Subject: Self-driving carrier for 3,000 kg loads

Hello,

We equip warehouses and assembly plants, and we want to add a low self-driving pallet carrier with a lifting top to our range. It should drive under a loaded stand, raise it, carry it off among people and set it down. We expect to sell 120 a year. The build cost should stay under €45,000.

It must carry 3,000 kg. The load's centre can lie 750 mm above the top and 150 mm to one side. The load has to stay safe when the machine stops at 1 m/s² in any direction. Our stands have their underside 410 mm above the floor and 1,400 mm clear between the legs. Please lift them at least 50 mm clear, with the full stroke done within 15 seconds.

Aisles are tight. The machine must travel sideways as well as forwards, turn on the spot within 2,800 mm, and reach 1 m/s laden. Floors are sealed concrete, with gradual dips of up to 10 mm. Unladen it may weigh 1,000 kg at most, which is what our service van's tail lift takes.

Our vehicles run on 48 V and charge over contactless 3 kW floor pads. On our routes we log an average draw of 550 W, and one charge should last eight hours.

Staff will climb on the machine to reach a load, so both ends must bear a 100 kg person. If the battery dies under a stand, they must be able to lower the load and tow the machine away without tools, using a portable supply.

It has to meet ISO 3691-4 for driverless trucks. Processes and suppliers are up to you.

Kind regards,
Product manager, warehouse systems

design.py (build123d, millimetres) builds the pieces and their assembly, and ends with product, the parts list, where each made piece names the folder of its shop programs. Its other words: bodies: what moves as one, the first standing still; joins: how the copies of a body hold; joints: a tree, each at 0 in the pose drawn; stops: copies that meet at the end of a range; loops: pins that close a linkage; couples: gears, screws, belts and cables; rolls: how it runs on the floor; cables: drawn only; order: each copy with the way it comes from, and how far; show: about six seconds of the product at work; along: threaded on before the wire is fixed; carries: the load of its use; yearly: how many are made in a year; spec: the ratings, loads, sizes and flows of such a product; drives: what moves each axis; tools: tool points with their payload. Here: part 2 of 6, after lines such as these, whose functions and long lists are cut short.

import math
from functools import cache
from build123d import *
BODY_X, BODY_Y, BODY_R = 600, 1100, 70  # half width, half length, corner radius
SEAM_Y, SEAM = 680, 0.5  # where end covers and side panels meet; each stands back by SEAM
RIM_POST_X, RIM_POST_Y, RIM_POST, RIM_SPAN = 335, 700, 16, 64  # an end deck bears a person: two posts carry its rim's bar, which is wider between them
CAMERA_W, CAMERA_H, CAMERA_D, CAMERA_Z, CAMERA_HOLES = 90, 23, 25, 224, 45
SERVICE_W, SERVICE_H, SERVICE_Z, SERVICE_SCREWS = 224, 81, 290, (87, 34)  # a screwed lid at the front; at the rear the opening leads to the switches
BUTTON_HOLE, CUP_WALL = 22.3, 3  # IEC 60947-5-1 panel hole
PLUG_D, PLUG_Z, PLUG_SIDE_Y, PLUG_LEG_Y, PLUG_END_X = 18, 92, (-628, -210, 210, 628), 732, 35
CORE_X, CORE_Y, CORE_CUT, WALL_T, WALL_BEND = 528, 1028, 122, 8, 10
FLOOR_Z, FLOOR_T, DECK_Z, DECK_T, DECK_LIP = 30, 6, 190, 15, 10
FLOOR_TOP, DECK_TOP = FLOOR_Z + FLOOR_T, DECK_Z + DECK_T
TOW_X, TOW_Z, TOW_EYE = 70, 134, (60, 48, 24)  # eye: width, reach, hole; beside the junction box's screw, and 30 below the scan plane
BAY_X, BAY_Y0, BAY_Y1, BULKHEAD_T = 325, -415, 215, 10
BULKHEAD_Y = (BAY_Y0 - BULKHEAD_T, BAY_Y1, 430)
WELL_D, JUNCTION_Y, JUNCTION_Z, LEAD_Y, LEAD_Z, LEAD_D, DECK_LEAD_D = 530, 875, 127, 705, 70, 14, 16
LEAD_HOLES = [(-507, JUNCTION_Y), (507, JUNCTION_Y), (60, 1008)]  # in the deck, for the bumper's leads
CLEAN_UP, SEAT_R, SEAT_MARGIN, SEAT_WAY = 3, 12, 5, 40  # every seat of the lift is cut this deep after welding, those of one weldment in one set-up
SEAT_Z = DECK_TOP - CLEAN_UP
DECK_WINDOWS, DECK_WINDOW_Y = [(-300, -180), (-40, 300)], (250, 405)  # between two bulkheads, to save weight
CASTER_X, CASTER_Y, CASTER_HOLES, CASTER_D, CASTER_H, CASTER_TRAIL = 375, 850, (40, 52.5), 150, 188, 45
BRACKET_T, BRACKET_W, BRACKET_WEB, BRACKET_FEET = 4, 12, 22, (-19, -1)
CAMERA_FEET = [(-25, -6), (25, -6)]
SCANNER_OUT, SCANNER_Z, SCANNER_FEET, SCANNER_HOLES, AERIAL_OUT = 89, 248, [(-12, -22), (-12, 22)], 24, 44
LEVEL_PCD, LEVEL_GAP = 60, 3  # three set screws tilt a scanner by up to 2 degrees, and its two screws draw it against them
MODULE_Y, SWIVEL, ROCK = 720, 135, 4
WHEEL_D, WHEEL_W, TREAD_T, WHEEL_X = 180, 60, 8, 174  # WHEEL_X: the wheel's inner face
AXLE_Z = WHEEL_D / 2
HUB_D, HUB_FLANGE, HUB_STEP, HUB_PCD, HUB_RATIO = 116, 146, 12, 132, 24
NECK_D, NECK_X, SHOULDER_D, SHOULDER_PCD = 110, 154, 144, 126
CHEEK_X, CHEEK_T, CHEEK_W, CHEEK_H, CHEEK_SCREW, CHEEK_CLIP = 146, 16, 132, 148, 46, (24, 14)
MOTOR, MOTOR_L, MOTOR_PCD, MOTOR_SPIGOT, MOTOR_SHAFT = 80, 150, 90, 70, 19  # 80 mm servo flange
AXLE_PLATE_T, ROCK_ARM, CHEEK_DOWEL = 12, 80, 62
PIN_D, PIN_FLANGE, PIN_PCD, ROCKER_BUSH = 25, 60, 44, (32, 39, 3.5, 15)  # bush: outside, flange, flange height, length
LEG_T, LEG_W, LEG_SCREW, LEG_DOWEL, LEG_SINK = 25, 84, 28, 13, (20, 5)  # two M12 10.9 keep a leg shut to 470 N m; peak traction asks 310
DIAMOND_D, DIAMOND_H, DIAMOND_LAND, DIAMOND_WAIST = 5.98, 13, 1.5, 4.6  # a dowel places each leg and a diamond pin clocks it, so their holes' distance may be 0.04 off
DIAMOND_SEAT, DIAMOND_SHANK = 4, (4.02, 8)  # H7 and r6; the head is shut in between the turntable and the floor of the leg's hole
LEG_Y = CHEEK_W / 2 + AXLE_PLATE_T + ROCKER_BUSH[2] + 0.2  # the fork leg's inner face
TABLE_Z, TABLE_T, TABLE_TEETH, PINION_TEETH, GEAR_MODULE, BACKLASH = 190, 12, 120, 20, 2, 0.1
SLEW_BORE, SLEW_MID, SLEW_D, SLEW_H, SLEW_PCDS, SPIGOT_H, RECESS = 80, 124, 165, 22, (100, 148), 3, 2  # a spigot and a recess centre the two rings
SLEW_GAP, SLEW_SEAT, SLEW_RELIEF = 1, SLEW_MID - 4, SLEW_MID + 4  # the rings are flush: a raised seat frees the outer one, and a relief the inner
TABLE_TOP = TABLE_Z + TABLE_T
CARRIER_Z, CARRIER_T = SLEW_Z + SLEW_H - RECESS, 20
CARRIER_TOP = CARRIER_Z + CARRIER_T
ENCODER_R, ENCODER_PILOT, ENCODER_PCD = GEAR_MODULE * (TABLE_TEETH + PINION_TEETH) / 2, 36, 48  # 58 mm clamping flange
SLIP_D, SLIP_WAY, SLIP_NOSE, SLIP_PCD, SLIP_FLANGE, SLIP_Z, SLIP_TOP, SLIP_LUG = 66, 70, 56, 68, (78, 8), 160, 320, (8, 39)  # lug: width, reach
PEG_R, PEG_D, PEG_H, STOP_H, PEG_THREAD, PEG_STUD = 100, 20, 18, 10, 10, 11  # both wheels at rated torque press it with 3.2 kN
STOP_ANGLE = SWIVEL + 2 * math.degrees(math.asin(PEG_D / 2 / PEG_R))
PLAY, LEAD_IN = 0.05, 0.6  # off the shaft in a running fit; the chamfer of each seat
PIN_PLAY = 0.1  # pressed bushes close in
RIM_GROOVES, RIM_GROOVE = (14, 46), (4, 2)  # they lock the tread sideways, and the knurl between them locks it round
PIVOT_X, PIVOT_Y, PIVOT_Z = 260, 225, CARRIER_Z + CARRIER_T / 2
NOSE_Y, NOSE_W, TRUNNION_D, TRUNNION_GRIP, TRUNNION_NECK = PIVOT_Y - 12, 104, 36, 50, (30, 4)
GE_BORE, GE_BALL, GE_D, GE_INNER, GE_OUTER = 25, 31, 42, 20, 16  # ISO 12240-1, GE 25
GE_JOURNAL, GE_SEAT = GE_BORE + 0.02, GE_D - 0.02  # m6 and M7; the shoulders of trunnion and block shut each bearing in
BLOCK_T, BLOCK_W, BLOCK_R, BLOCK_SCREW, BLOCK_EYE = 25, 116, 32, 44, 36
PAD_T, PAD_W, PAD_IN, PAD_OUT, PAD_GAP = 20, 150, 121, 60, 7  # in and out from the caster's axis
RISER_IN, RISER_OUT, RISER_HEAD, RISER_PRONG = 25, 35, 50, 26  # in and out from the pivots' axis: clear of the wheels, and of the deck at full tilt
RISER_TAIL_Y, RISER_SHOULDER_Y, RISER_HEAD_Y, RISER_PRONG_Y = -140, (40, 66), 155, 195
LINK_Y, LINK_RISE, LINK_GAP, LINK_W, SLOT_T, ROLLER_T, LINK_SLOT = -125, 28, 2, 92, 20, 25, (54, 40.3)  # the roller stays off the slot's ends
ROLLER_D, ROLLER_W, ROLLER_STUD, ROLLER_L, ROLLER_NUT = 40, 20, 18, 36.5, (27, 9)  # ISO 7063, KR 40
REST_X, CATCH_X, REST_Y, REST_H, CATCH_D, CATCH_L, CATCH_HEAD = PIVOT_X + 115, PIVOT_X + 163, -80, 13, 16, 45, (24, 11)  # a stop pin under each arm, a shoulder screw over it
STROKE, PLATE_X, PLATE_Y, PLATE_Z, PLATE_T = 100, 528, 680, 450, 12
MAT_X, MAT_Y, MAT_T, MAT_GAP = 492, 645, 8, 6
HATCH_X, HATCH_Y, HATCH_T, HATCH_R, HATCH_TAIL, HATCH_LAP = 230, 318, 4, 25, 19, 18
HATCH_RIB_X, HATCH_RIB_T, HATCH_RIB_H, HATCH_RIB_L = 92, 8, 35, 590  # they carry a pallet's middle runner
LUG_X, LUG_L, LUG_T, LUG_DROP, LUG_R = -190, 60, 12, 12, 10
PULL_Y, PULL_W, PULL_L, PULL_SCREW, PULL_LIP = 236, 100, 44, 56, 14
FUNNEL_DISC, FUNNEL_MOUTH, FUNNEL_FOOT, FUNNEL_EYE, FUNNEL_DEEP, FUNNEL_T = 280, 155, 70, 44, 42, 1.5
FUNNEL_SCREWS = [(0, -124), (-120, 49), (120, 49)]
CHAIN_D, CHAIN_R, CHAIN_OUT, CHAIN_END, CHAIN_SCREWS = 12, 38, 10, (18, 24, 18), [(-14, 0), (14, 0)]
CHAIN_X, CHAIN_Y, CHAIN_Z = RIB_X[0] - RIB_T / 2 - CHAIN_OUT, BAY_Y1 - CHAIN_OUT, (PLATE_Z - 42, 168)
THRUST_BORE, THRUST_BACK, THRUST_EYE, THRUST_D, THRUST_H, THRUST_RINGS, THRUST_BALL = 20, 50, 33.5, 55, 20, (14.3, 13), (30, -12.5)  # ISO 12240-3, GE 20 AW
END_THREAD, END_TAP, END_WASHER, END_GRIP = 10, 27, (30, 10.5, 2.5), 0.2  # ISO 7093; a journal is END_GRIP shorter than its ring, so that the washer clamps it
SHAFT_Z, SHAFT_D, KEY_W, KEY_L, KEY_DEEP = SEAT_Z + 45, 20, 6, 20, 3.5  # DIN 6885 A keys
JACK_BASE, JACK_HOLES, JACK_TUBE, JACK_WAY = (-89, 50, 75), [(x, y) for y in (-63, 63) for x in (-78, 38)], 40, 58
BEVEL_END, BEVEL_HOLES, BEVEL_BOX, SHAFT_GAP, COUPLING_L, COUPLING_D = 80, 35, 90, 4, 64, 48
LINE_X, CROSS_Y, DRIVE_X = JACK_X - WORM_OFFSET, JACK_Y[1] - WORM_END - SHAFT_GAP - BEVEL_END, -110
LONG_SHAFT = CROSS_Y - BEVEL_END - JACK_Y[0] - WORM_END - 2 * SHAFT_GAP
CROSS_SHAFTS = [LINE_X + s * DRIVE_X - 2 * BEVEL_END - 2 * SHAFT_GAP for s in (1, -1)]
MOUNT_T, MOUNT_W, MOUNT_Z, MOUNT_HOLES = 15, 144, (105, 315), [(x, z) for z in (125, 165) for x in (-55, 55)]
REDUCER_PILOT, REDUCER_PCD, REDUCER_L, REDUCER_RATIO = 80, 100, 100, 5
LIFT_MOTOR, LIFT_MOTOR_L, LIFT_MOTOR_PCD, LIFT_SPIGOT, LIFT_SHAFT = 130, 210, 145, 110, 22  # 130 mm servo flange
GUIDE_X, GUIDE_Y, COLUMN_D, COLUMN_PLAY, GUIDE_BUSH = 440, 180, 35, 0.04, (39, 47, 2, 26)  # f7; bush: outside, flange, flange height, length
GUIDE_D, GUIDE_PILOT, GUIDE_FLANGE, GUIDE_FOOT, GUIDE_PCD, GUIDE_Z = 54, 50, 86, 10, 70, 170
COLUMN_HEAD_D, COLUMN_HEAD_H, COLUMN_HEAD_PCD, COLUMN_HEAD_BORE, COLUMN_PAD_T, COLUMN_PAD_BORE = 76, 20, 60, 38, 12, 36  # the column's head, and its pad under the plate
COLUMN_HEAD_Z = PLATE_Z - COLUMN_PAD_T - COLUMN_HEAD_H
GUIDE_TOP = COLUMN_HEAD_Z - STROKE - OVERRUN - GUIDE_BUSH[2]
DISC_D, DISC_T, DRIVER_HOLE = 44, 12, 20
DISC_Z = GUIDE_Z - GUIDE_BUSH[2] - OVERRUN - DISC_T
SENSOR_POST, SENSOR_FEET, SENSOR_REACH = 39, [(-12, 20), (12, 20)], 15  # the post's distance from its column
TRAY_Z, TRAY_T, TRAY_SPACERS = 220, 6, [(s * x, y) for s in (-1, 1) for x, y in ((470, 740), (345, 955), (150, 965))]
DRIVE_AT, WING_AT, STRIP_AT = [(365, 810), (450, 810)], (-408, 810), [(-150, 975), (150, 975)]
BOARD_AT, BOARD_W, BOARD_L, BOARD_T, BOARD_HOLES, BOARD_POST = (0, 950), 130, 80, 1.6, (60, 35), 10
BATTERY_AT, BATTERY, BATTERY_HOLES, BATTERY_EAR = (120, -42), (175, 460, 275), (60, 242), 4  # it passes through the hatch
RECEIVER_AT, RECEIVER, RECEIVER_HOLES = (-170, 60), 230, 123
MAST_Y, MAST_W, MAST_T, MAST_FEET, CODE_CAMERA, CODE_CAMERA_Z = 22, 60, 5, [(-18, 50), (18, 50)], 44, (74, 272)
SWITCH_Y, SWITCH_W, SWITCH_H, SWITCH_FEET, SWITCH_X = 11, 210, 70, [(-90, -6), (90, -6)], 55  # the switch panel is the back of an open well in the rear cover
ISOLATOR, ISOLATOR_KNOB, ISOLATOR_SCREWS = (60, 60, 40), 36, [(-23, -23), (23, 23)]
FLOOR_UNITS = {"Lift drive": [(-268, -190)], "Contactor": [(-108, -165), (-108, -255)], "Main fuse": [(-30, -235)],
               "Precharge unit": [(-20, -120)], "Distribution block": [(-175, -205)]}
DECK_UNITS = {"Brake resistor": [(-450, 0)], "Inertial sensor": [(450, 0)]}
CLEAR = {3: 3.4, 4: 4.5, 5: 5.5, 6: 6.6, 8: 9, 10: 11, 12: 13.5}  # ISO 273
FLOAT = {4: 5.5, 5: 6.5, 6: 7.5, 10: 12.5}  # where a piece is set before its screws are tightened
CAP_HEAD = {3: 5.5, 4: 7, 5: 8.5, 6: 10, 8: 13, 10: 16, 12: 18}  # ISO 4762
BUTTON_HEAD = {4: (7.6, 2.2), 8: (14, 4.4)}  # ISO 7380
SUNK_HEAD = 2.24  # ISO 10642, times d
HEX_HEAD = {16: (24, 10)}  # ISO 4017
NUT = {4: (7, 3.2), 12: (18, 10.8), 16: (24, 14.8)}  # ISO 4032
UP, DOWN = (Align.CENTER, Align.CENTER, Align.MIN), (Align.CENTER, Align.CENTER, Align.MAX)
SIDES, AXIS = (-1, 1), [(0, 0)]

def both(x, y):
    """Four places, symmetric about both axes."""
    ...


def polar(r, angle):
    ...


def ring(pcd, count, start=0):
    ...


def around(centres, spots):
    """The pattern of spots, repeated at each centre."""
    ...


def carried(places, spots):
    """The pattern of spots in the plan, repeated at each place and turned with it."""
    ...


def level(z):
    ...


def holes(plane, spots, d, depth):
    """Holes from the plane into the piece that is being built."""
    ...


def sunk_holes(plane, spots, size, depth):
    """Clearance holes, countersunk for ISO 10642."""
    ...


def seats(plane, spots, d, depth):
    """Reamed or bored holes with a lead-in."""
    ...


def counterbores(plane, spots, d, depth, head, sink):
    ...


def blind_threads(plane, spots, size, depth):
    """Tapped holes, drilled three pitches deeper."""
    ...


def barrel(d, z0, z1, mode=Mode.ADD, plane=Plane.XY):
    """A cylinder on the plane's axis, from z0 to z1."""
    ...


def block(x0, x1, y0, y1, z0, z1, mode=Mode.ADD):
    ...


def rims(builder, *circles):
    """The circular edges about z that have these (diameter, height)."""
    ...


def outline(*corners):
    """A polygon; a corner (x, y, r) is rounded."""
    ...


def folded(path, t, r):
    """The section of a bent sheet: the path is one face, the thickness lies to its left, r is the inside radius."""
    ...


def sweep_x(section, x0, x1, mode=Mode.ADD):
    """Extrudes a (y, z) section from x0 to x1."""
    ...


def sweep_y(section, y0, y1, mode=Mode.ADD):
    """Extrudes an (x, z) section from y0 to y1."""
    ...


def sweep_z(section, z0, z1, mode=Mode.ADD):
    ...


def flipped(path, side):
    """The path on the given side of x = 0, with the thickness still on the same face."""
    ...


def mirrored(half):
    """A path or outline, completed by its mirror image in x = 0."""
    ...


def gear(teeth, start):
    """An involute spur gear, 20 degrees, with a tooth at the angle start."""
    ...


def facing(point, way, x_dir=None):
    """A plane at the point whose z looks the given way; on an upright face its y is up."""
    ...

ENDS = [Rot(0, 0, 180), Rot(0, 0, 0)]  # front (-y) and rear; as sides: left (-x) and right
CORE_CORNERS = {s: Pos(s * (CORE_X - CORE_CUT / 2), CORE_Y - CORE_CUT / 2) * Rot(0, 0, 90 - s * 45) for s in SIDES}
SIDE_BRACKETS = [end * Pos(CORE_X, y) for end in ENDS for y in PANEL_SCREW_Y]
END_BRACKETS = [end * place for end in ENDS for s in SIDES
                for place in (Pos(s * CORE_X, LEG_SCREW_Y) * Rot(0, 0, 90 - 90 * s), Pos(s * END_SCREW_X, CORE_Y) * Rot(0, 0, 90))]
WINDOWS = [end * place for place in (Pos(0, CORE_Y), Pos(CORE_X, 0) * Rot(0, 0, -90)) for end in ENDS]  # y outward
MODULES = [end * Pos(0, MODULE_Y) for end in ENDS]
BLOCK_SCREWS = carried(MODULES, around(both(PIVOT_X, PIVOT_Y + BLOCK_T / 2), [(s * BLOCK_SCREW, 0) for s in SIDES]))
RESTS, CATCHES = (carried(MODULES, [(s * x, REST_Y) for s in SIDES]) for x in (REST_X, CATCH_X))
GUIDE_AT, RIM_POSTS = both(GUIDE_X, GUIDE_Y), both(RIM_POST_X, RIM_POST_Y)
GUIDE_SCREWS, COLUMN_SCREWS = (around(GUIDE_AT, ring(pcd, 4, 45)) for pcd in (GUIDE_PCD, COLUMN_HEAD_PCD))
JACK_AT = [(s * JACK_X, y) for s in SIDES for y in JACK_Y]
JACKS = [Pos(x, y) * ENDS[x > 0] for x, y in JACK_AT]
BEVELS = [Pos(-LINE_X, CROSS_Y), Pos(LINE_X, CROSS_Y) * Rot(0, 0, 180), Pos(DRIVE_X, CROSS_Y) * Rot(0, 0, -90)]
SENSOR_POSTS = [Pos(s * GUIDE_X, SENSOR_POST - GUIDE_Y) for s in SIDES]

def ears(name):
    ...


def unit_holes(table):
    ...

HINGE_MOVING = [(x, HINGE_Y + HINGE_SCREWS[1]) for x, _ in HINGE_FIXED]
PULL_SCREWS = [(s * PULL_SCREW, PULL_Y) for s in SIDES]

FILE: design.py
def make_hatch():
    top = level(HATCH_T)
    with BuildPart() as hatch:
        with BuildSketch():
            with Locations((0, -HATCH_TAIL / 2)):
                RectangleRounded(2 * HATCH_X + 4, 2 * HATCH_Y + HATCH_TAIL + 2, HATCH_R)
            Circle(FUNNEL_MOUTH / 2 + 6, mode=Mode.SUBTRACT)
            with Locations((0, PULL_Y - PULL_LIP / 2)):
                RectangleRounded(PULL_W + 1, PULL_L + PULL_LIP + 1, 3, mode=Mode.SUBTRACT)
        extrude(amount=HATCH_T)
        holes(top, FUNNEL_SCREWS, 4, HATCH_T)
        holes(top, HINGE_MOVING + PULL_SCREWS, 3, HATCH_T)
    return hatch.part


def make_hatch_rib():
    with BuildPart() as rib:
        sweep_z(outline(*mirrored([(HATCH_RIB_L / 2, 0), (HATCH_RIB_L / 2, 15), (HATCH_RIB_L / 2 - 100, HATCH_RIB_H)])), 0, HATCH_RIB_T)
    return rib.part


def make_stay_lug():
    with BuildPart() as lug:  # welded by its long edge, under the plate and under the hatch
        sweep_z(outline((LUG_R - LUG_L, LUG_DROP), (LUG_R - LUG_L, 0), (-2 * LUG_R, -LUG_R, LUG_R), (LUG_R, -LUG_R, LUG_R), (LUG_R, LUG_DROP)), 0, LUG_T)
        holes(level(LUG_T), AXIS, 6, LUG_T)
    return lug.part


def make_hatch_mat():
    with BuildPart() as part:
        with BuildSketch():
            RectangleRounded(2 * HATCH_X, 2 * HATCH_Y, HATCH_R)
            Circle(FUNNEL_DISC / 2 + 8, mode=Mode.SUBTRACT)
            with Locations((0, PULL_Y)):
                RectangleRounded(PULL_W + 26, PULL_L + 40, 3, mode=Mode.SUBTRACT)
        extrude(amount=MAT_T - HATCH_T)
    return part.part


FUNNEL = [(FUNNEL_EYE / 2, -FUNNEL_DEEP), (FUNNEL_FOOT / 2, -FUNNEL_DEEP), (FUNNEL_MOUTH / 2, FUNNEL_T), (FUNNEL_DISC / 2, FUNNEL_T)]
FUNNEL_BEND = 3


def funnel_section():
    return folded(FUNNEL[::-1], FUNNEL_T, FUNNEL_BEND)


def make_funnel():
    with BuildPart() as funnel:
        revolve(Plane.XZ * funnel_section(), Axis.Z)
        holes(level(FUNNEL_T), FUNNEL_SCREWS, CLEAR[4], FUNNEL_T)
    return funnel.part


# ---- Frame, welded
def seat_plan(x0, x1, y):
    return outline((x0, -y, SEAT_R), (x1, -y, SEAT_R), (x1, y, SEAT_R), (x0, y, SEAT_R))


# Each seat: its place, and how far it reaches toward -x, +x and both ways along y.
LIFT_SEATS = [(place, (x0 - SEAT_MARGIN, x1 + SEAT_MARGIN, y + SEAT_MARGIN))
              for places, (x0, x1, y) in ((JACKS, JACK_BASE), (BEVELS, (-BEVEL_BOX / 2, BEVEL_BOX / 2, BEVEL_BOX / 2))) for place in places]
GUIDE_SEAT = GUIDE_FLANGE + 4


def make_main_deck():
    x, y, cut, top, seat = CORE_X + DECK_LIP, CORE_Y + DECK_LIP, CORE_CUT + 6, level(DECK_T), level(DECK_T - CLEAN_UP)
    with BuildPart() as deck:
        with BuildSketch():
            add(outline(*mirrored([(x - cut, -y), (x, cut - y), (x, y - cut), (x - cut, y)])))
            add(outline(*mirrored([(BAY_X, BAY_Y0, 10), (BAY_X, BAY_Y1 + 2, 10)])), mode=Mode.SUBTRACT)  # stands back from the motor plate's seat
            for spots, d in ((carried(MODULES, AXIS), WELL_D), (JACK_AT, JACK_WAY), (carried(BEVELS, AXIS), SEAT_WAY), (carried(ENDS, LEAD_HOLES), DECK_LEAD_D)):
                with Locations(*spots):
                    Circle(d / 2, mode=Mode.SUBTRACT)
            with Locations(*[(0, s * CASTER_Y) for s in SIDES]):  # each well opens out for two caster pads
                RectangleRounded(2 * (CASTER_X + PAD_OUT + PAD_GAP), PAD_W + 2 * PAD_GAP, 12, mode=Mode.SUBTRACT)
            for x0, x1 in DECK_WINDOWS:
                with Locations(((x0 + x1) / 2, sum(DECK_WINDOW_Y) / 2)):
                    RectangleRounded(x1 - x0, DECK_WINDOW_Y[1] - DECK_WINDOW_Y[0], 30, mode=Mode.SUBTRACT)
        extrude(amount=DECK_T, dir=(0, 0, 1))
        for place, reach in LIFT_SEATS:
            sweep_z(place * seat_plan(*reach), DECK_T - CLEAN_UP, DECK_T, Mode.SUBTRACT)
        holes(top, GUIDE_AT, GUIDE_SEAT, CLEAN_UP)
        seats(seat, GUIDE_AT, GUIDE_PILOT, DECK_T)
        holes(seat, GUIDE_SCREWS, 6, DECK_T)
        holes(seat, carried(JACKS, JACK_HOLES), 10, DECK_T)
        holes(seat, carried(BEVELS, both(BEVEL_HOLES, BEVEL_HOLES)), 8, DECK_T)
        holes(top, BLOCK_SCREWS + CATCHES, 12, DECK_T)
        holes(top, RESTS, PEG_THREAD, DECK_T)
        holes(top, RIM_POSTS, RIM_POST, DECK_T)
        holes(top, BRACKET_SCREWS + carried(WINDOWS[1:2], SWITCH_FEET) + carried(ENDS, TRAY_SPACERS), 6, DECK_T)
        holes(top, unit_holes(DECK_UNITS), 4, DECK_T)
    return deck.part


BRACKET_SCREWS = (carried(SIDE_BRACKETS + END_BRACKETS, [(x, 0) for x in BRACKET_FEET]) + carried(WINDOWS, CAMERA_FEET)
                  + carried([end * corner for end in ENDS for corner in CORE_CORNERS.values()], SCANNER_FEET))


def make_side_wall():
    with BuildPart() as wall:
        block(-SEAM_Y, SEAM_Y, FLOOR_Z, DECK_Z, 0, WALL_T)
        holes(level(WALL_T), [(y, PLUG_Z) for y in PLUG_SIDE_Y], 6, WALL_T)
    return wall.part


def make_end_wall():
    with BuildPart() as wall:
        path = mirrored([(CORE_X, SEAM_Y), (CORE_X, CORE_Y - CORE_CUT), (CORE_X - CORE_CUT, CORE_Y)])
        sweep_z(folded(path, WALL_T, WALL_BEND), FLOOR_Z, DECK_Z)
        faces = [(facing((s * CORE_X, 0, 0), (s, 0, 0)), [s * PLUG_LEG_Y], s) for s in SIDES]
        for face, cleats, s in faces + [(facing((0, CORE_Y, 0), (0, 1, 0)), [-PLUG_END_X, PLUG_END_X], 0)]:
            holes(face, [(u, PLUG_Z) for u in cleats], 6, WALL_T)
            holes(face, [(s * JUNCTION_Y, JUNCTION_Z)], CLEAR[8], WALL_T)
            holes(face, [(s * LEAD_Y, LEAD_Z)], LEAD_D, WALL_T)
    return wall.part


def make_towing_eye():
    width, reach, hole = TOW_EYE
    with BuildPart() as eye:  # lies flat; y runs outward from the end wall
        sweep_z(outline(*mirrored([(width / 2, 0), (width / 2, reach, 20)])), 0, WALL_T)
        holes(level(WALL_T), [(0, reach / 2)], hole, WALL_T)
    return eye.part


def make_bulkhead():
    x, mouse = CORE_X - WALL_T, 14
    with BuildPart() as bulkhead:  # its clipped corners clear the walls' welds
        with BuildSketch():
            add(outline(*mirrored([(x - mouse, FLOOR_TOP), (x, FLOOR_TOP + mouse), (x, DECK_Z - mouse), (x - mouse, DECK_Z)])))
            with Locations(*[(u, (FLOOR_TOP + DECK_Z) / 2) for u in (-290, 110, 290)]):
                SlotOverall(120, 60, mode=Mode.SUBTRACT)
        extrude(amount=BULKHEAD_T, dir=(0, 0, 1))
        holes(level(BULKHEAD_T), around([(DRIVE_X, 0)], MOUNT_HOLES), 10, BULKHEAD_T)
        holes(level(BULKHEAD_T), around([(CHAIN_X - 2 * CHAIN_R, CHAIN_Z[1])], CHAIN_SCREWS), 4, BULKHEAD_T)
    return bulkhead.part


def make_floor():
    x, top = CORE_X - WALL_T, level(FLOOR_T)
    with BuildPart() as floor:
        block(-x, x, BULKHEAD_Y[0] - 10, BULKHEAD_Y[1] + BULKHEAD_T + 10, 0, FLOOR_T)
        with BuildSketch(), Locations(RECEIVER_AT):
            RectangleRounded(RECEIVER + 2, RECEIVER + 2, 11)
        extrude(amount=FLOOR_T, mode=Mode.SUBTRACT)
        holes(top, [(0, 0)], 56, FLOOR_T)  # the floor camera looks through
        holes(top, GUIDE_AT, DRIVER_HOLE, FLOOR_T)  # for the stop discs' screws
        holes(top, around([BATTERY_AT], both(*BATTERY_HOLES)), 6, FLOOR_T)
        holes(top, around([RECEIVER_AT], both(RECEIVER_HOLES, RECEIVER_HOLES)) + MAST_FEET + unit_holes(FLOOR_UNITS), 4, FLOOR_T)
        sunk_holes(facing((0, 0, 0), (0, 0, -1)), [(x, -y) for x, y in carried(SENSOR_POSTS, SENSOR_FEET)], 4, FLOOR_T)
    return floor.part


# ---- Drive module: x runs along the axle, y toward the robot's end
STOP_AT = [polar(PEG_R, s * STOP_ANGLE - 90) for s in SIDES]
LIMIT_AT = [polar(PEG_R, s * (SWIVEL - 5) - 90) for s in SIDES]  # the peg covers a switch over its last 10 degrees
LEG_MID, CHEEK_MID = LEG_Y + LEG_T / 2, CHEEK_X + CHEEK_T / 2
ENCODER = Rot(0, 0, 90) * Pos(0, ENCODER_R)
ENCODER_SCREWS = carried([ENCODER], ring(ENCODER_PCD, 3, 90))
NOSE_X, ARM_X = PIVOT_X - NOSE_W / 2, PIVOT_X + NOSE_W / 2


def outer_arm(side):
    """What carrier and lever have alike: a slotted nose for each trunnion, and between them the arm for the stops."""
    near, far, root = PIVOT_X - TRUNNION_D / 2, PIVOT_X + TRUNNION_D / 2, NOSE_Y - TRUNNION_GRIP
    nose = [(NOSE_X, NOSE_Y, 8), (near, NOSE_Y), (near, root), (far, root), (far, NOSE_Y), (ARM_X, NOSE_Y, 8)]
    arm = [(ARM_X, REST_Y - 38, 10), (CATCH_X + 22, REST_Y - 22, 15), (CATCH_X + 22, REST_Y + 22, 15), (ARM_X, REST_Y + 38, 10)]
    return flipped([(x, -y, *r) for x, y, *r in nose] + arm + nose[::-1], side)


def make_carrier():
    top, under, edge = level(CARRIER_T), facing((0, 0, 0), (0, 0, -1)), LINK_Y + LINK_GAP / 2
    with BuildPart() as carrier:
        sweep_z(outline(*outer_arm(-1), (-NOSE_X, edge, 30), (65, edge, 15), (104, -60, 30), (104, 80, 20), (62, 115, 20), (-NOSE_X, 125, 30)), 0, CARRIER_T)
        seats(under, AXIS, SLEW_D + PLAY, RECESS)
        holes(under, AXIS, SLEW_RELIEF, RECESS + SLEW_GAP)
        barrel(SLIP_WAY, 0, CARRIER_T, Mode.SUBTRACT)
        with BuildSketch(), Locations((0, SLIP_LUG[1] / 2)):  # the keyway that keeps the slip ring's case from turning
            SlotCenterToCenter(SLIP_LUG[1], SLIP_LUG[0], rotation=90)
        extrude(amount=CARRIER_T, mode=Mode.SUBTRACT)
        seats(top, carried([ENCODER], AXIS), ENCODER_PILOT, CARRIER_T)
        holes(top, ring(SLEW_PCDS[1], 8, 22.5), CLEAR[6], CARRIER_T)
        holes(top, ENCODER_SCREWS, CLEAR[4], CARRIER_T)
        holes(top, STOP_AT, PEG_THREAD, CARRIER_T)
        holes(top, LIMIT_AT, 12, CARRIER_T)  # M12 x 1
        holes(top, [(-CATCH_X, REST_Y)], CATCH_D + 3, CARRIER_T)
    return carrier.part


def make_lever():
    edge, tip = LINK_Y - LINK_GAP / 2, -LINK_W / 2 - 8
    with BuildPart() as lever:
        sweep_z(outline(*outer_arm(1), (NOSE_X, 160, 30), (150, 90, 40), (150, -70, 40), (85, edge, 40), (tip, edge, 5), (tip, edge - 40, 15)), 0, CARRIER_T)
        holes(level(CARRIER_T), [(CATCH_X, REST_Y)], CATCH_D + 3, CARRIER_T)
    return lever.part


TRUNNION_L = PIVOT_Y - NOSE_Y + TRUNNION_GRIP


def make_trunnion():
    neck, length = TRUNNION_NECK
    with BuildPart() as trunnion:  # z = 0 is the shoulder for the bearing's inner ring
        barrel(TRUNNION_D, -TRUNNION_L, -length)
        barrel(neck, -length, 0)
        barrel(GE_JOURNAL, 0, GE_INNER)
        chamfer(rims(trunnion, (GE_JOURNAL, GE_INNER)), 1)
    return trunnion.part


BLOCK_H, BLOCK_SEAT = PIVOT_Z - DECK_TOP, (GE_INNER + GE_OUTER) / 2


def make_pivot_block():
    with BuildPart() as pivot:  # z runs along the bearing's axis, y up
        with BuildSketch():
            Rectangle(BLOCK_W, BLOCK_H, align=(Align.CENTER, Align.MAX))
            with Locations((0, 0)):
                Circle(BLOCK_R, arc_size=180, align=None)
        extrude(amount=BLOCK_T)
        barrel(BLOCK_EYE, 0, BLOCK_T, Mode.SUBTRACT)
        seats(-Plane.XY, AXIS, GE_SEAT, BLOCK_SEAT)
        holes(facing((0, 0, BLOCK_T / 2), (0, 1, 0)), [(s * BLOCK_SCREW, 0) for s in SIDES], CLEAR[12], BLOCK_H)
    return pivot.part


def make_caster_pad():
    with BuildPart() as pad:
        with BuildSketch(), Locations(((PAD_OUT - PAD_IN) / 2, 0)):
            RectangleRounded(PAD_IN + PAD_OUT, PAD_W, 8)
        extrude(amount=PAD_T)
        holes(level(PAD_T), both(*CASTER_HOLES), 12, PAD_T)
    return pad.part


RISER_T = CARRIER_Z - CASTER_H - PAD_T


def make_riser():
    """It doubles a bogie's plate from trunnion to trunnion, and its head takes the caster's pad. x runs outward from the pivots' axis."""
    tail = [(-RISER_IN, RISER_TAIL_Y, 10), (RISER_OUT, RISER_TAIL_Y, 10)]
    shoulder = [(x, y, 30) for x, y in zip((RISER_OUT, RISER_HEAD), RISER_SHOULDER_Y)]
    prong = [(RISER_HEAD, RISER_PRONG_Y, 8), (RISER_PRONG, RISER_PRONG_Y, 8), (RISER_PRONG, RISER_HEAD_Y, 12)]  # it passes beside the trunnion
    with BuildPart() as riser:
        sweep_z(outline(*tail, *shoulder, *prong, (-RISER_IN, RISER_HEAD_Y, 10)), 0, RISER_T)
    return riser.part


def link_outline(half, top, r):
    """A block on a bogie's plate, about the roller's axis."""
    return outline(*mirrored([(LINK_W / 2, -LINK_RISE), (LINK_W / 2, 10 - LINK_RISE, 10), (half, top, r)]))


def make_slot_block():
    with BuildPart() as slot:
        with BuildSketch():
            add(link_outline(36, ROLLER_D / 2 + 13, 22))
            RectangleRounded(*LINK_SLOT, 15, mode=Mode.SUBTRACT)
        extrude(amount=SLOT_T)
    return slot.part


def make_roller_block():
    with BuildPart() as roller:
        sweep_z(link_outline(18, 24, 20), 0, ROLLER_T)
        seats(level(ROLLER_T), AXIS, ROLLER_STUD, ROLLER_T)
    return roller.part


def make_turntable():
    top, spigot = level(TABLE_T), TABLE_T + SPIGOT_H
    with BuildPart() as table:
        sweep_z(gear(TABLE_TEETH, 90), 0, TABLE_T)
        barrel(SLEW_SEAT, TABLE_T, TABLE_T + SLEW_GAP)
        barrel(SLEW_BORE - PLAY, TABLE_T, spigot)
        chamfer(rims(table, (SLEW_BORE - PLAY, spigot)), LEAD_IN)
        seats(level(spigot), AXIS, SLIP_NOSE, spigot)
        holes(level(spigot), ring(SLIP_PCD, 4, 45), CLEAR[4], spigot)
        holes(level(spigot), ring(SLEW_PCDS[0], 8, 22.5), CLEAR[6], spigot)
        counterbores(top, both(LEG_SCREW, LEG_MID), CLEAR[12], TABLE_T, *LEG_SINK)
        seats(top, [(s * LEG_DOWEL, s * LEG_MID) for s in SIDES], 6, TABLE_T)
        holes(top, [(-s * LEG_DOWEL, s * LEG_MID) for s in SIDES], DIAMOND_SEAT, TABLE_T)
        holes(top, [(0, -PEG_R)], PEG_THREAD, TABLE_T)
    return table.part


PINION_HUB, PINION_L, PINION_BORE, PINION_PIN, SPRING_PIN = 22, 40, 10, 29, (3, 20, 0.6)  # a pin to ISO 8752 goes through hub and shaft


def make_pinion():
    with BuildPart() as pinion:
        sweep_z(gear(PINION_TEETH, 180 / PINION_TEETH - 90), 0, TABLE_T)
        barrel(PINION_HUB, TABLE_T, PINION_L)
        barrel(PINION_BORE, 0, PINION_L, Mode.SUBTRACT)
        holes(facing((0, PINION_HUB / 2, PINION_PIN), (0, 1, 0)), AXIS, SPRING_PIN[0], PINION_HUB)
    return pinion.part


def make_fork_leg():
    top, r = TABLE_Z - AXLE_Z, PIN_FLANGE / 2 + 4
    with BuildPart() as leg:
        sweep_z(outline(*mirrored([(r, -r, r - 8), (r, 20, 30), (LEG_W / 2, top - 40, 30), (LEG_W / 2, top)])), 0, LEG_T)
        seats(level(LEG_T), [(0, 0)], PIN_D, LEG_T)
        holes(level(LEG_T), ring(PIN_PCD, 3, 90), 6, LEG_T)
        edge = facing((0, top, LEG_T / 2), (0, 1, 0))
        blind_threads(edge, [(s * LEG_SCREW, 0) for s in SIDES], 12, 27)
        seats(edge, [(s * LEG_DOWEL, 0) for s in SIDES], 6, 14)
    return leg.part


PIN_HEAD, PIN_L = 6, LEG_T + ROCKER_BUSH[3]


def make_rocker_pin():
    with BuildPart() as pin:
        barrel(PIN_FLANGE, 0, PIN_HEAD)
        barrel(PIN_D - PIN_PLAY, -PIN_L, 0)
        chamfer(rims(pin, (PIN_D - PIN_PLAY, -PIN_L), (PIN_FLANGE, PIN_HEAD)), 1)
        holes(level(PIN_HEAD), ring(PIN_PCD, 3, 90), CLEAR[6], PIN_HEAD)
    return pin.part


def make_axle_plate():
    x, top = CHEEK_X + CHEEK_T, level(AXLE_PLATE_T)
    shoulder = (TABLE_Z - AXLE_Z - ROCK_ARM * math.sin(math.radians(ROCK))) / math.cos(math.radians(ROCK))  # meets the turntable
    with BuildPart() as plate:
        half = [(x, -CHEEK_SCREW - 14, 5), (x, CHEEK_DOWEL + 12, 5), (ROCK_ARM + 25, CHEEK_DOWEL + 12, 10), (ROCK_ARM, shoulder)]
        sweep_z(outline(*mirrored(half)), 0, AXLE_PLATE_T)
        seats(top, [(0, 0)], ROCKER_BUSH[0], AXLE_PLATE_T)
        holes(top, both(CHEEK_MID, CHEEK_SCREW), CLEAR[8], AXLE_PLATE_T)
        seats(top, [(s * CHEEK_MID, CHEEK_DOWEL) for s in SIDES], 6, AXLE_PLATE_T)
    return plate.part


def make_cheek():
    x, y, top = CHEEK_W / 2, CHEEK_H / 2, level(CHEEK_T)
    with BuildPart() as cheek:
        sweep_z(outline(*mirrored([(x - CHEEK_CLIP[0], -y), (x, CHEEK_CLIP[1] - y), (x, y)])), 0, CHEEK_T)
        seats(top, [(0, 0)], NECK_D + PLAY, CHEEK_T)
        holes(top, ring(SHOULDER_PCD, 6, 30), CLEAR[8], CHEEK_T)
        for s in SIDES:
            edge = Plane((s * x, 0, CHEEK_T / 2), (0, 1, 0), (s, 0, 0))
            blind_threads(edge, [(i * CHEEK_SCREW, 0) for i in SIDES], 8, 16)
            seats(edge, [(CHEEK_DOWEL, 0)], 6, 14)
    return cheek.part


RIM_D, RIM_RECESS, RIM_SINK = WHEEL_D - 2 * TREAD_T, HUB_FLANGE + 1, 8


def rim_outside(mode):
    """The rim as the tread meets it, with its two grooves."""
    width, depth = RIM_GROOVE
    lands = [0, *[z + s * width / 2 for z in RIM_GROOVES for s in SIDES], WHEEL_W]
    barrel(RIM_D - 2 * depth, 0, WHEEL_W, mode)
    for z0, z1 in zip(lands[::2], lands[1::2]):
        barrel(RIM_D, z0, z1, mode)


def make_wheel_rim():
    with BuildPart() as rim:
        rim_outside(Mode.ADD)
        barrel(HUB_D, 0, WHEEL_W, Mode.SUBTRACT)
        barrel(RIM_RECESS, 0, HUB_STEP, Mode.SUBTRACT)
        barrel(RIM_RECESS, WHEEL_W - RIM_SINK, WHEEL_W, Mode.SUBTRACT)
        chamfer(rims(rim, (HUB_D, HUB_STEP)), 1)
        holes(level(WHEEL_W), ring(HUB_PCD, 8), CLEAR[6], WHEEL_W)
    return rim.part


def make_tread():
    with BuildPart() as tread:
        barrel(WHEEL_D, 0, WHEEL_W)
        fillet(tread.edges().filter_by(GeomType.CIRCLE), 5)
        rim_outside(Mode.SUBTRACT)
    return tread.part


# ---- Lift drive and guides
def keyway(z, mode):
    """A key on a shaft about z, or its seat; it looks along y."""
    with BuildSketch(Plane.ZX.offset(SHAFT_D / 2 - KEY_DEEP)) as sketch, Locations((z, 0)):
        SlotOverall(KEY_L, KEY_W)
    extrude(sketch.sketch, KEY_W, mode=mode)


KEY_AT = 4 + KEY_L / 2  # from a shaft's end


def lift_shaft(length):
    with BuildPart() as shaft:
        barrel(SHAFT_D, -length / 2, length / 2)
        for s in SIDES:
            keyway(s * (length / 2 - KEY_AT), Mode.SUBTRACT)
    return shaft.part


def make_long_shaft():
    return lift_shaft(LONG_SHAFT)


def make_left_shaft():
    return lift_shaft(CROSS_SHAFTS[0])


def make_right_shaft():
    return lift_shaft(CROSS_SHAFTS[1])

def make_motor_plate():
    x, top = MOUNT_W / 2, level(MOUNT_T)
    with BuildPart() as plate:
        sweep_z(outline(*mirrored([(x, MOUNT_Z[0] - SHAFT_Z, 8), (x, MOUNT_Z[1] - SHAFT_Z, 30)])), 0, MOUNT_T)
        seats(-Plane.XY, [(0, 0)], REDUCER_PILOT + PLAY, MOUNT_T)
        holes(top, ring(REDUCER_PCD, 4, 45), CLEAR[8], MOUNT_T)
        holes(top, around([(0, -SHAFT_Z)], MOUNT_HOLES), FLOAT[10], MOUNT_T)
    return plate.part


COLUMN_Z = COLUMN_HEAD_Z + COLUMN_HEAD_H - BLOCK_SEAT
COLUMN_L, COLUMN_JOURNAL = COLUMN_Z - DISC_Z - DISC_T, GE_INNER - END_GRIP


def make_column():
    with BuildPart() as column:  # z = 0 is the shoulder for the bearing's inner ring
        barrel(COLUMN_D - COLUMN_PLAY, -COLUMN_L, 0)
        barrel(GE_JOURNAL, 0, COLUMN_JOURNAL)
        chamfer(rims(column, (COLUMN_D - COLUMN_PLAY, -COLUMN_L), (GE_JOURNAL, COLUMN_JOURNAL)), 1)
        for end in (level(COLUMN_JOURNAL), -level(-COLUMN_L)):
            blind_threads(end, AXIS, END_THREAD, END_TAP)
    return column.part


def make_column_head():
    top = level(COLUMN_HEAD_H)
    with BuildPart() as head:  # the lift's lower stop; it floats under its pad, and is screwed tight last, with the plate down
        barrel(COLUMN_HEAD_D, 0, COLUMN_HEAD_H)
        barrel(COLUMN_HEAD_BORE, 0, COLUMN_HEAD_H, Mode.SUBTRACT)
        seats(top, AXIS, GE_SEAT, GE_OUTER)
        holes(top, ring(COLUMN_HEAD_PCD, 4, 45), 6, COLUMN_HEAD_H)
    return head.part


def make_guide_housing():
    z0, z1, bore = GUIDE_Z - SEAT_Z, GUIDE_TOP - SEAT_Z, GUIDE_BUSH[0]
    with BuildPart() as housing:  # z = 0 is its seat in the deck
        barrel(GUIDE_PILOT - PLAY, z0, 0)
        barrel(GUIDE_FLANGE, 0, GUIDE_FOOT)
        barrel(GUIDE_D, 0, z1)
        barrel(bore, z0, z1, Mode.SUBTRACT)
        chamfer(rims(housing, (GUIDE_PILOT - PLAY, z0), (GUIDE_D, z1), (bore, z0), (bore, z1)), 1)
        holes(level(GUIDE_FOOT), ring(GUIDE_PCD, 4, 45), CLEAR[6], GUIDE_FOOT)
    return housing.part


def make_stop_disc():
    with BuildPart() as disc:  # the lift's upper stop, and the target of its switches
        barrel(DISC_D, 0, DISC_T)
        barrel(CLEAR[END_THREAD], 0, DISC_T, Mode.SUBTRACT)
    return disc.part


# ---- Brackets, trays and the board
ANGLE_T, POST_T = 3, 4
SENSOR_Z = (DISC_Z + DISC_T / 2 - STROKE, DISC_Z + DISC_T / 2)
CAMERA_BACK = BODY_Y - CORE_Y - CAMERA_D


def make_sensor_post():
    with BuildPart() as post:
        sweep_x(folded([(-POST_T, SENSOR_Z[1] + 14 - FLOOR_TOP), (-POST_T, 0), (32, 0)], POST_T, POST_T), -22, 22)
        holes(level(POST_T), SENSOR_FEET, 4, POST_T)
        holes(facing((0, 0, -FLOOR_TOP), (0, 1, 0)), [(0, z) for z in SENSOR_Z], 12, POST_T)  # M12 x 1
    return post.part


MAST_SCREWS = [(s * 14, z) for z in CODE_CAMERA_Z for s in SIDES]


def make_camera_mast():
    with BuildPart() as mast:
        sweep_x(folded([(MAST_Y, CODE_CAMERA_Z[1] + 20 - FLOOR_TOP), (MAST_Y, 0), (MAST_Y + 40, 0)], MAST_T, MAST_T), -MAST_W / 2, MAST_W / 2)
        holes(level(MAST_T), MAST_FEET, CLEAR[4], MAST_T)
        holes(facing((0, MAST_Y + MAST_T, -FLOOR_TOP), (0, 1, 0)), MAST_SCREWS, CLEAR[4], MAST_T)
    return mast.part


def make_camera_bracket():
    with BuildPart() as bracket:
        sweep_x(folded([(-18, 0), (CAMERA_BACK, 0), (CAMERA_BACK, CAMERA_Z + 11 - DECK_TOP)], ANGLE_T, ANGLE_T), -36, 36)
        holes(level(ANGLE_T), CAMERA_FEET, CLEAR[6], ANGLE_T)
        holes(facing((0, CAMERA_BACK, CAMERA_Z - DECK_TOP), (0, 1, 0)), [(s * CAMERA_HOLES / 2, 0) for s in SIDES], CLEAR[3], ANGLE_T)
    return bracket.part


LEVEL_SCREWS = around([(SCANNER_OUT, 0)], ring(LEVEL_PCD, 3))


def make_corner_bracket():
    t, top = BRACKET_T, SCANNER_Z - DECK_TOP
    with BuildPart() as bracket:  # carries a scanner, or the sounder and an aerial
        sweep_y(folded([(-26, 0), (20, 0), (20, top), (SCANNER_OUT + 38, top)], t, t), -35, 35)
        holes(level(t), SCANNER_FEET, CLEAR[6], t)
        holes(level(top + t), [(SCANNER_OUT, s * SCANNER_HOLES) for s in SIDES], CLEAR[5], t)
        holes(level(top + t), LEVEL_SCREWS, 5, t)
        holes(level(top + t), [(AERIAL_OUT, 0)], 8, t)
    return bracket.part


SWITCH_FACE = facing((0, SWITCH_Y, SERVICE_Z - DECK_TOP), (0, 1, 0))


def make_switch_panel():
    x, arch, top = SWITCH_W / 2, SERVICE_Z - DECK_TOP - SWITCH_H / 2, SERVICE_Z - DECK_TOP + SWITCH_H / 2
    with BuildPart() as panel:  # it stands astride the camera's bracket
        sweep_x(folded([(-18, 0), (SWITCH_Y, 0), (SWITCH_Y, top)], ANGLE_T, ANGLE_T), -x, x)
        sweep_y(outline(*mirrored([(x - 30, 0), (x - 30, arch, 15)])), -18, SWITCH_Y, Mode.SUBTRACT)
        holes(level(ANGLE_T), SWITCH_FEET, CLEAR[6], ANGLE_T)
        holes(SWITCH_FACE, AXIS, ISOLATOR_KNOB + 2, ANGLE_T)
        holes(SWITCH_FACE, ISOLATOR_SCREWS, CLEAR[4], ANGLE_T)
        holes(SWITCH_FACE, [(s * SWITCH_X, 0) for s in SIDES], BUTTON_HOLE, ANGLE_T)
    return panel.part


TRAY_SCREWS = around(DRIVE_AT, ears("Wheel drive")) + around([WING_AT], ears("Safety controller")) + around(STRIP_AT, ears("Radio"))
BOARD_SCREWS = around([BOARD_AT], both(*BOARD_HOLES))


def make_tray():
    top = level(TRAY_T)
    with BuildPart() as tray:  # spreads the drives' heat
        notch = [(195, 890, 10), (195, 975, 6), (323, 975, 4)]  # round a pivot block
        wing = [(323, 718, 5), (495, 718, 5), (495, 905, 10), (404, 996, 10)]
        tongue = [(190, 996, 10), (190, 1060, 8), (110, 1060, 8), (110, 996, 10)]
        sweep_z(outline(*mirrored(notch + wing + tongue)), 0, TRAY_T)
        sunk_holes(top, TRAY_SPACERS, 6, TRAY_T)
        holes(top, TRAY_SCREWS, 4, TRAY_T)
        holes(top, BOARD_SCREWS, 3, TRAY_T)
    return tray.part


def make_io_board():
    with BuildPart() as board:
        Box(BOARD_W, BOARD_L, BOARD_T, align=UP)
        holes(level(BOARD_T), both(*BOARD_HOLES), 3.2, BOARD_T)
    return board.part


# ---- Bought parts
def socket(d, top, depth):
    with BuildSketch(level(top)) as hexagon:
        RegularPolygon(0.42 * d, 6, major_radius=False)
    extrude(hexagon.sketch, -depth, mode=Mode.SUBTRACT)


@cache
def make_screw(standard, d, length):
    with BuildPart() as screw:
        barrel(d, -length, 0)
        if standard == "ISO4762":
            barrel(CAP_HEAD[d], 0, d)
            socket(d, d, 0.55 * d)
        elif standard == "ISO4017":
            with BuildSketch():
                RegularPolygon(HEX_HEAD[d][0] / 2, 6, major_radius=False)
            extrude(amount=HEX_HEAD[d][1])
        elif standard == "ISO7380":
            head, high = BUTTON_HEAD[d]
            Cone(head / 2, 0.4 * d, high, align=UP)
            socket(0.7 * d, high, 0.6 * high)
        else:
            Cone(d / 2, SUNK_HEAD * d / 2, (SUNK_HEAD - 1) * d / 2, align=DOWN)
            socket(0.75 * d, 0, 0.4 * d)
    return screw.part


@cache
def make_nut(d):
    with BuildPart() as nut:
        with BuildSketch():
            RegularPolygon(NUT[d][0] / 2, 6, major_radius=False)
            Circle(d / 2, mode=Mode.SUBTRACT)
        extrude(amount=NUT[d][1])
    return nut.part


WELD_NUT = (14, 6.4)  # DIN 928 M8


def make_weld_nut():
    with BuildPart() as nut:
        Box(WELD_NUT[0], *WELD_NUT, align=UP)
        barrel(8, 0, WELD_NUT[1], Mode.SUBTRACT)
    return nut.part


@cache
def make_round(d, z0, z1, bore=0):
    """A dowel, stud, set screw, washer or spacer."""
    with BuildPart() as part:
        barrel(d, z0, z1)
        if bore:
            barrel(bore, z0, z1, Mode.SUBTRACT)
    return part.part


def make_diamond_pin():
    with BuildPart() as pin:  # z = 0 is its shoulder; it is pressed in with its two lands along y, across the line to the dowel
        barrel(DIAMOND_D, -DIAMOND_H, 0)
        barrel(DIAMOND_SHANK[0], 0, DIAMOND_SHANK[1])
        chamfer(rims(pin, (DIAMOND_D, -DIAMOND_H), DIAMOND_SHANK), LEAD_IN)
        x, y = DIAMOND_LAND / 2, math.sqrt(DIAMOND_D ** 2 - DIAMOND_LAND ** 2) / 2
        sweep_z(outline(*mirrored([(x, -DIAMOND_D), (x, -y), (DIAMOND_WAIST / 2, 0), (x, y), (x, DIAMOND_D)])), -DIAMOND_H, DIAMOND_SHANK[1], Mode.INTERSECT)
    return pin.part


def make_key():
    with BuildPart() as key:
        keyway(0, Mode.ADD)
    return key.part


def keyed_shaft(z0, z1, *ends):
    """A unit's shaft with the keys that it is sold with."""
    barrel(SHAFT_D, z0, z1)
    for end in ends:
        keyway(end - math.copysign(KEY_AT, end), Mode.ADD)


def keyed_bore(d, z0, z1):
    barrel(d, z0, z1, Mode.SUBTRACT)
    block(-KEY_W / 2, KEY_W / 2, 0, d / 2 + 2.8, z0, z1, Mode.SUBTRACT)


CLAMP_SEAT, CLAMP_OUT, CLAMP_AT = 7, 16, 20
CLAMP, CLAMP_SCREWS = Plane.ZX.offset(CLAMP_SEAT), [(s * CLAMP_AT, CLAMP_OUT) for s in SIDES]


def make_coupling():
    with BuildPart() as coupling:
        barrel(COUPLING_D - 6, -COUPLING_L / 2, COUPLING_L / 2)
        for s in SIDES:
            barrel(COUPLING_D, *sorted((s * 7, s * COUPLING_L / 2)))
        keyed_bore(SHAFT_D, -COUPLING_L, COUPLING_L)
        for s in SIDES:  # each hub is slit, and a screw draws it shut
            block(0, COUPLING_D, -1, 1, s * 8, s * COUPLING_L, Mode.SUBTRACT)
            block(0, COUPLING_D, -COUPLING_D, COUPLING_D, s * 7, s * 8, Mode.SUBTRACT)
        holes(CLAMP.offset(20), CLAMP_SCREWS, 9.5, 20)
        holes(CLAMP, CLAMP_SCREWS, CLEAR[5], CLAMP_SEAT)
        holes(CLAMP, CLAMP_SCREWS, 5, COUPLING_D)
    return coupling.part


def servo_section(size, pcd, screw):
    """The square of a servo, relieved at the corners for its screws."""
    with BuildSketch() as sketch:
        Rectangle(size, size)
        with Locations(*both(size / 2, size / 2)):
            side = size - pcd / math.sqrt(2) + CAP_HEAD[screw] + 3
            RectangleRounded(side, side, 5, mode=Mode.SUBTRACT)
    return sketch.face()


SERVO_BRAKE, SERVO_ENCODER, SERVO_FLANGE, SERVO_SOCKET, SERVO_SOCKET_H = 0.56, 0.8, 10, 11, 12  # brake and encoder begin at these shares of the length
SERVO_ELBOW = (8, 18)  # an angled socket's height and reach


@cache
def servo(size, length, pcd, spigot, shaft, shaft_l, screw, angled):
    """Case with stator, rotor, brake and encoder. z = 0 is the flange's face; the sockets stand along y, and angled ones open toward the flange."""
    section, brake_z, encoder_z, core = servo_section(size, pcd, screw), -SERVO_BRAKE * length, -SERVO_ENCODER * length, 0.5 * size
    with BuildPart() as case:
        Box(size, size, SERVO_FLANGE, align=DOWN)
        barrel(pcd + 2 * screw + 4, -SERVO_FLANGE, 0, Mode.INTERSECT)
        sweep_z(section, brake_z, -SERVO_FLANGE)
        barrel(spigot, 0, 3)
        holes(Plane.XY, ring(pcd, 4, 45), CLEAR[screw], SERVO_FLANGE)
        barrel(core + 1, brake_z + 10, -14, Mode.SUBTRACT)
        barrel(shaft + PLAY, brake_z, 3, Mode.SUBTRACT)
    with BuildPart() as rotor:
        barrel(shaft, encoder_z - 12, shaft_l)
        barrel(core, brake_z + 11, -15)
        block(-KEY_W / 2, KEY_W / 2, 0, shaft / 2 + 2.5, 8, shaft_l - 2)
    with BuildPart() as brake:
        sweep_z(section, encoder_z, brake_z)
        barrel(shaft + 1, encoder_z, brake_z, Mode.SUBTRACT)
    with BuildPart() as encoder:
        sweep_z(section, -length, encoder_z)
        barrel(shaft + 1, encoder_z - 13, encoder_z, Mode.SUBTRACT)
        for s in SIDES:
            barrel(15, 0, SERVO_SOCKET_H + 4 * angled, plane=facing((s * SERVO_SOCKET, size / 2, 14 - length), (0, 1, 0)))
            if angled:
                barrel(13, 0, SERVO_ELBOW[1], plane=facing((s * SERVO_SOCKET, size / 2 + SERVO_ELBOW[0], 14 - length), (0, 0, 1)))
    return case.part, rotor.part, brake.part, encoder.part


def wheel_servo():
    return servo(MOTOR, MOTOR_L, MOTOR_PCD, MOTOR_SPIGOT, MOTOR_SHAFT, 35, 6, True)


def lift_servo():
    return servo(LIFT_MOTOR, LIFT_MOTOR_L, LIFT_MOTOR_PCD, LIFT_SPIGOT, LIFT_SHAFT, 45, 8, False)


SHOULDER_X, HUB_END, SPINDLE_D = CHEEK_X + CHEEK_T, WHEEL_X + WHEEL_W, 92


def make_hub_case():
    with BuildPart() as case:  # z is the distance from the module's middle
        barrel(NECK_D, NECK_X, SHOULDER_X)
        barrel(SHOULDER_D, SHOULDER_X, WHEEL_X)
        barrel(SPINDLE_D, WHEEL_X, HUB_END - 12)
        barrel(MOTOR_SPIGOT + PLAY, NECK_X, NECK_X + 4, Mode.SUBTRACT)
        barrel(34 + PLAY, NECK_X, NECK_X + 42.1, Mode.SUBTRACT)
        barrel(18, NECK_X, HUB_END, Mode.SUBTRACT)
        holes(level(NECK_X + 14), ring(MOTOR_PCD, 4, 45), 6, 14)
        holes(level(WHEEL_X), ring(SHOULDER_PCD, 6, 30), 8, WHEEL_X - SHOULDER_X)
    return case.part


def make_hub_output():
    with BuildPart() as hub:
        barrel(HUB_FLANGE, WHEEL_X + 0.5, WHEEL_X + HUB_STEP)
        barrel(HUB_D - PLAY, WHEEL_X + HUB_STEP, HUB_END)
        barrel(HUB_D - 16, HUB_END, HUB_END + 3)
        barrel(SPINDLE_D + PLAY, WHEEL_X, HUB_END - 11.5, Mode.SUBTRACT)
        holes(level(WHEEL_X + HUB_STEP), ring(HUB_PCD, 8), 6, HUB_STEP)
    return hub.part


def make_hub_sun():
    with BuildPart() as sun:
        barrel(34, NECK_X + 5, NECK_X + 42)
        barrel(16, NECK_X + 42, HUB_END - 12.5)
        keyed_bore(MOTOR_SHAFT, NECK_X, NECK_X + 35)
    return sun.part


def make_slewing_inner():
    with BuildPart() as inner:
        barrel(SLEW_MID - PLAY, 0, SLEW_H)
        barrel(SLEW_BORE, 0, SLEW_H, Mode.SUBTRACT)
        holes(level(SLEW_H), ring(SLEW_PCDS[0], 8, 22.5), 6, SLEW_H)
    return inner.part


def make_slewing_outer():
    with BuildPart() as outer:
        barrel(SLEW_D, 0, SLEW_H)
        barrel(SLEW_MID, 0, SLEW_H, Mode.SUBTRACT)
        holes(level(SLEW_H), ring(SLEW_PCDS[1], 8, 22.5), 6, SLEW_H)
    return outer.part


SLIP_SEAT, SLIP_CORE, SLIP_SOCKETS, SLIP_SOCKET_Z = TABLE_TOP + SPIGOT_H, 40, (0, 28, 56, 84), 310


def make_slip_rotor():
    flange, high = SLIP_FLANGE
    with BuildPart() as rotor:
        barrel(SLIP_NOSE - 2 * PLAY, SLIP_Z, SLIP_SEAT)
        barrel(flange, SLIP_SEAT, SLIP_SEAT + high)
        barrel(SLIP_CORE, SLIP_SEAT, SLIP_TOP - 25)
        barrel(SLIP_CORE + 10, CARRIER_Z, CARRIER_TOP)
        holes(level(SLIP_SEAT + high), ring(SLIP_PCD, 4, 45), 4, high)
    return rotor.part


def make_slip_case():
    width, reach = SLIP_LUG[0] - PLAY, SLIP_LUG[1]
    with BuildPart() as case:  # its sockets are sunk, so that it passes through the carrier
        barrel(SLIP_D, SLIP_SEAT + SLIP_FLANGE[1] + 0.5, SLIP_TOP)
        block(-width / 2, width / 2, 0, reach, CARRIER_Z + 5, CARRIER_TOP - 2)
        barrel(SLIP_CORE + PLAY, SLIP_SEAT, SLIP_TOP - 24, Mode.SUBTRACT)
        barrel(SLIP_CORE + 10 + PLAY, CARRIER_Z - PLAY, CARRIER_TOP + PLAY, Mode.SUBTRACT)
        for angle in SLIP_SOCKETS:
            holes(facing((*polar(SLIP_D / 2, angle), SLIP_SOCKET_Z), (*polar(1, angle), 0)), AXIS, 12, 5)
    return case.part


def make_pivot_inner():
    with BuildPart() as inner:  # its ball is left undrawn
        barrel(GE_BALL - PLAY, 0, GE_INNER)
        barrel(GE_BORE, 0, GE_INNER, Mode.SUBTRACT)
    return inner.part


def make_pivot_outer():
    with BuildPart() as outer:
        barrel(GE_D, BLOCK_SEAT - GE_OUTER, BLOCK_SEAT)
        barrel(GE_BALL, 0, GE_INNER, Mode.SUBTRACT)
    return outer.part


def make_link_roller():
    with BuildPart() as roller:  # z = 0 is the collar that seats on the block
        barrel(ROLLER_STUD, -ROLLER_L, 0)
        barrel(ROLLER_D - 8, 0, 0.8)
        barrel(ROLLER_D, 0.8, 0.8 + ROLLER_W)
        socket(10, 0.8 + ROLLER_W, 6)
    return roller.part


def make_link_nut():
    with BuildPart() as nut:
        with BuildSketch():
            RegularPolygon(ROLLER_NUT[0] / 2, 6, major_radius=False)
            Circle(ROLLER_STUD / 2, mode=Mode.SUBTRACT)
        extrude(amount=ROLLER_NUT[1])
    return nut.part


CATCH_THREAD = 18


def make_catch():
    with BuildPart() as catch:
        barrel(12, -CATCH_THREAD, 0)
        barrel(CATCH_D, 0, CATCH_L)
        barrel(CATCH_HEAD[0], CATCH_L, CATCH_L + CATCH_HEAD[1])
        socket(10, CATCH_L + CATCH_HEAD[1], 6)
    return catch.part


def make_flanged_bush(bore, d, flange, high, length):
    with BuildPart() as bush:
        barrel(d, high - length, 0)
        barrel(flange, 0, high)
        barrel(bore, -length, high, Mode.SUBTRACT)
    return bush.part


def thrust_ball(gap, mode):
    with Locations((0, 0, THRUST_BALL[1])):
        Sphere(THRUST_BALL[0] + gap, mode=mode)


def make_thrust_inner():
    with BuildPart() as inner:
        barrel(THRUST_BACK, 0, THRUST_RINGS[0])
        thrust_ball(0, Mode.INTERSECT)
        barrel(THRUST_BORE, 0, THRUST_H, Mode.SUBTRACT)
    return inner.part


def make_thrust_outer():
    with BuildPart() as outer:
        barrel(THRUST_D, THRUST_H - THRUST_RINGS[1], THRUST_H)
        barrel(THRUST_EYE, 0, THRUST_H, Mode.SUBTRACT)
        thrust_ball(PLAY / 2, Mode.SUBTRACT)
    return outer.part


def make_spring_pin():
    d, length, wall = SPRING_PIN
    with BuildPart() as pin:
        barrel(d, -length / 2, length / 2)
        chamfer(pin.edges().filter_by(GeomType.CIRCLE), wall / 2)
        barrel(d - 2 * wall, -length, length, Mode.SUBTRACT)
        block(0, d, -0.2, 0.2, -length, length, Mode.SUBTRACT)
    return pin.part
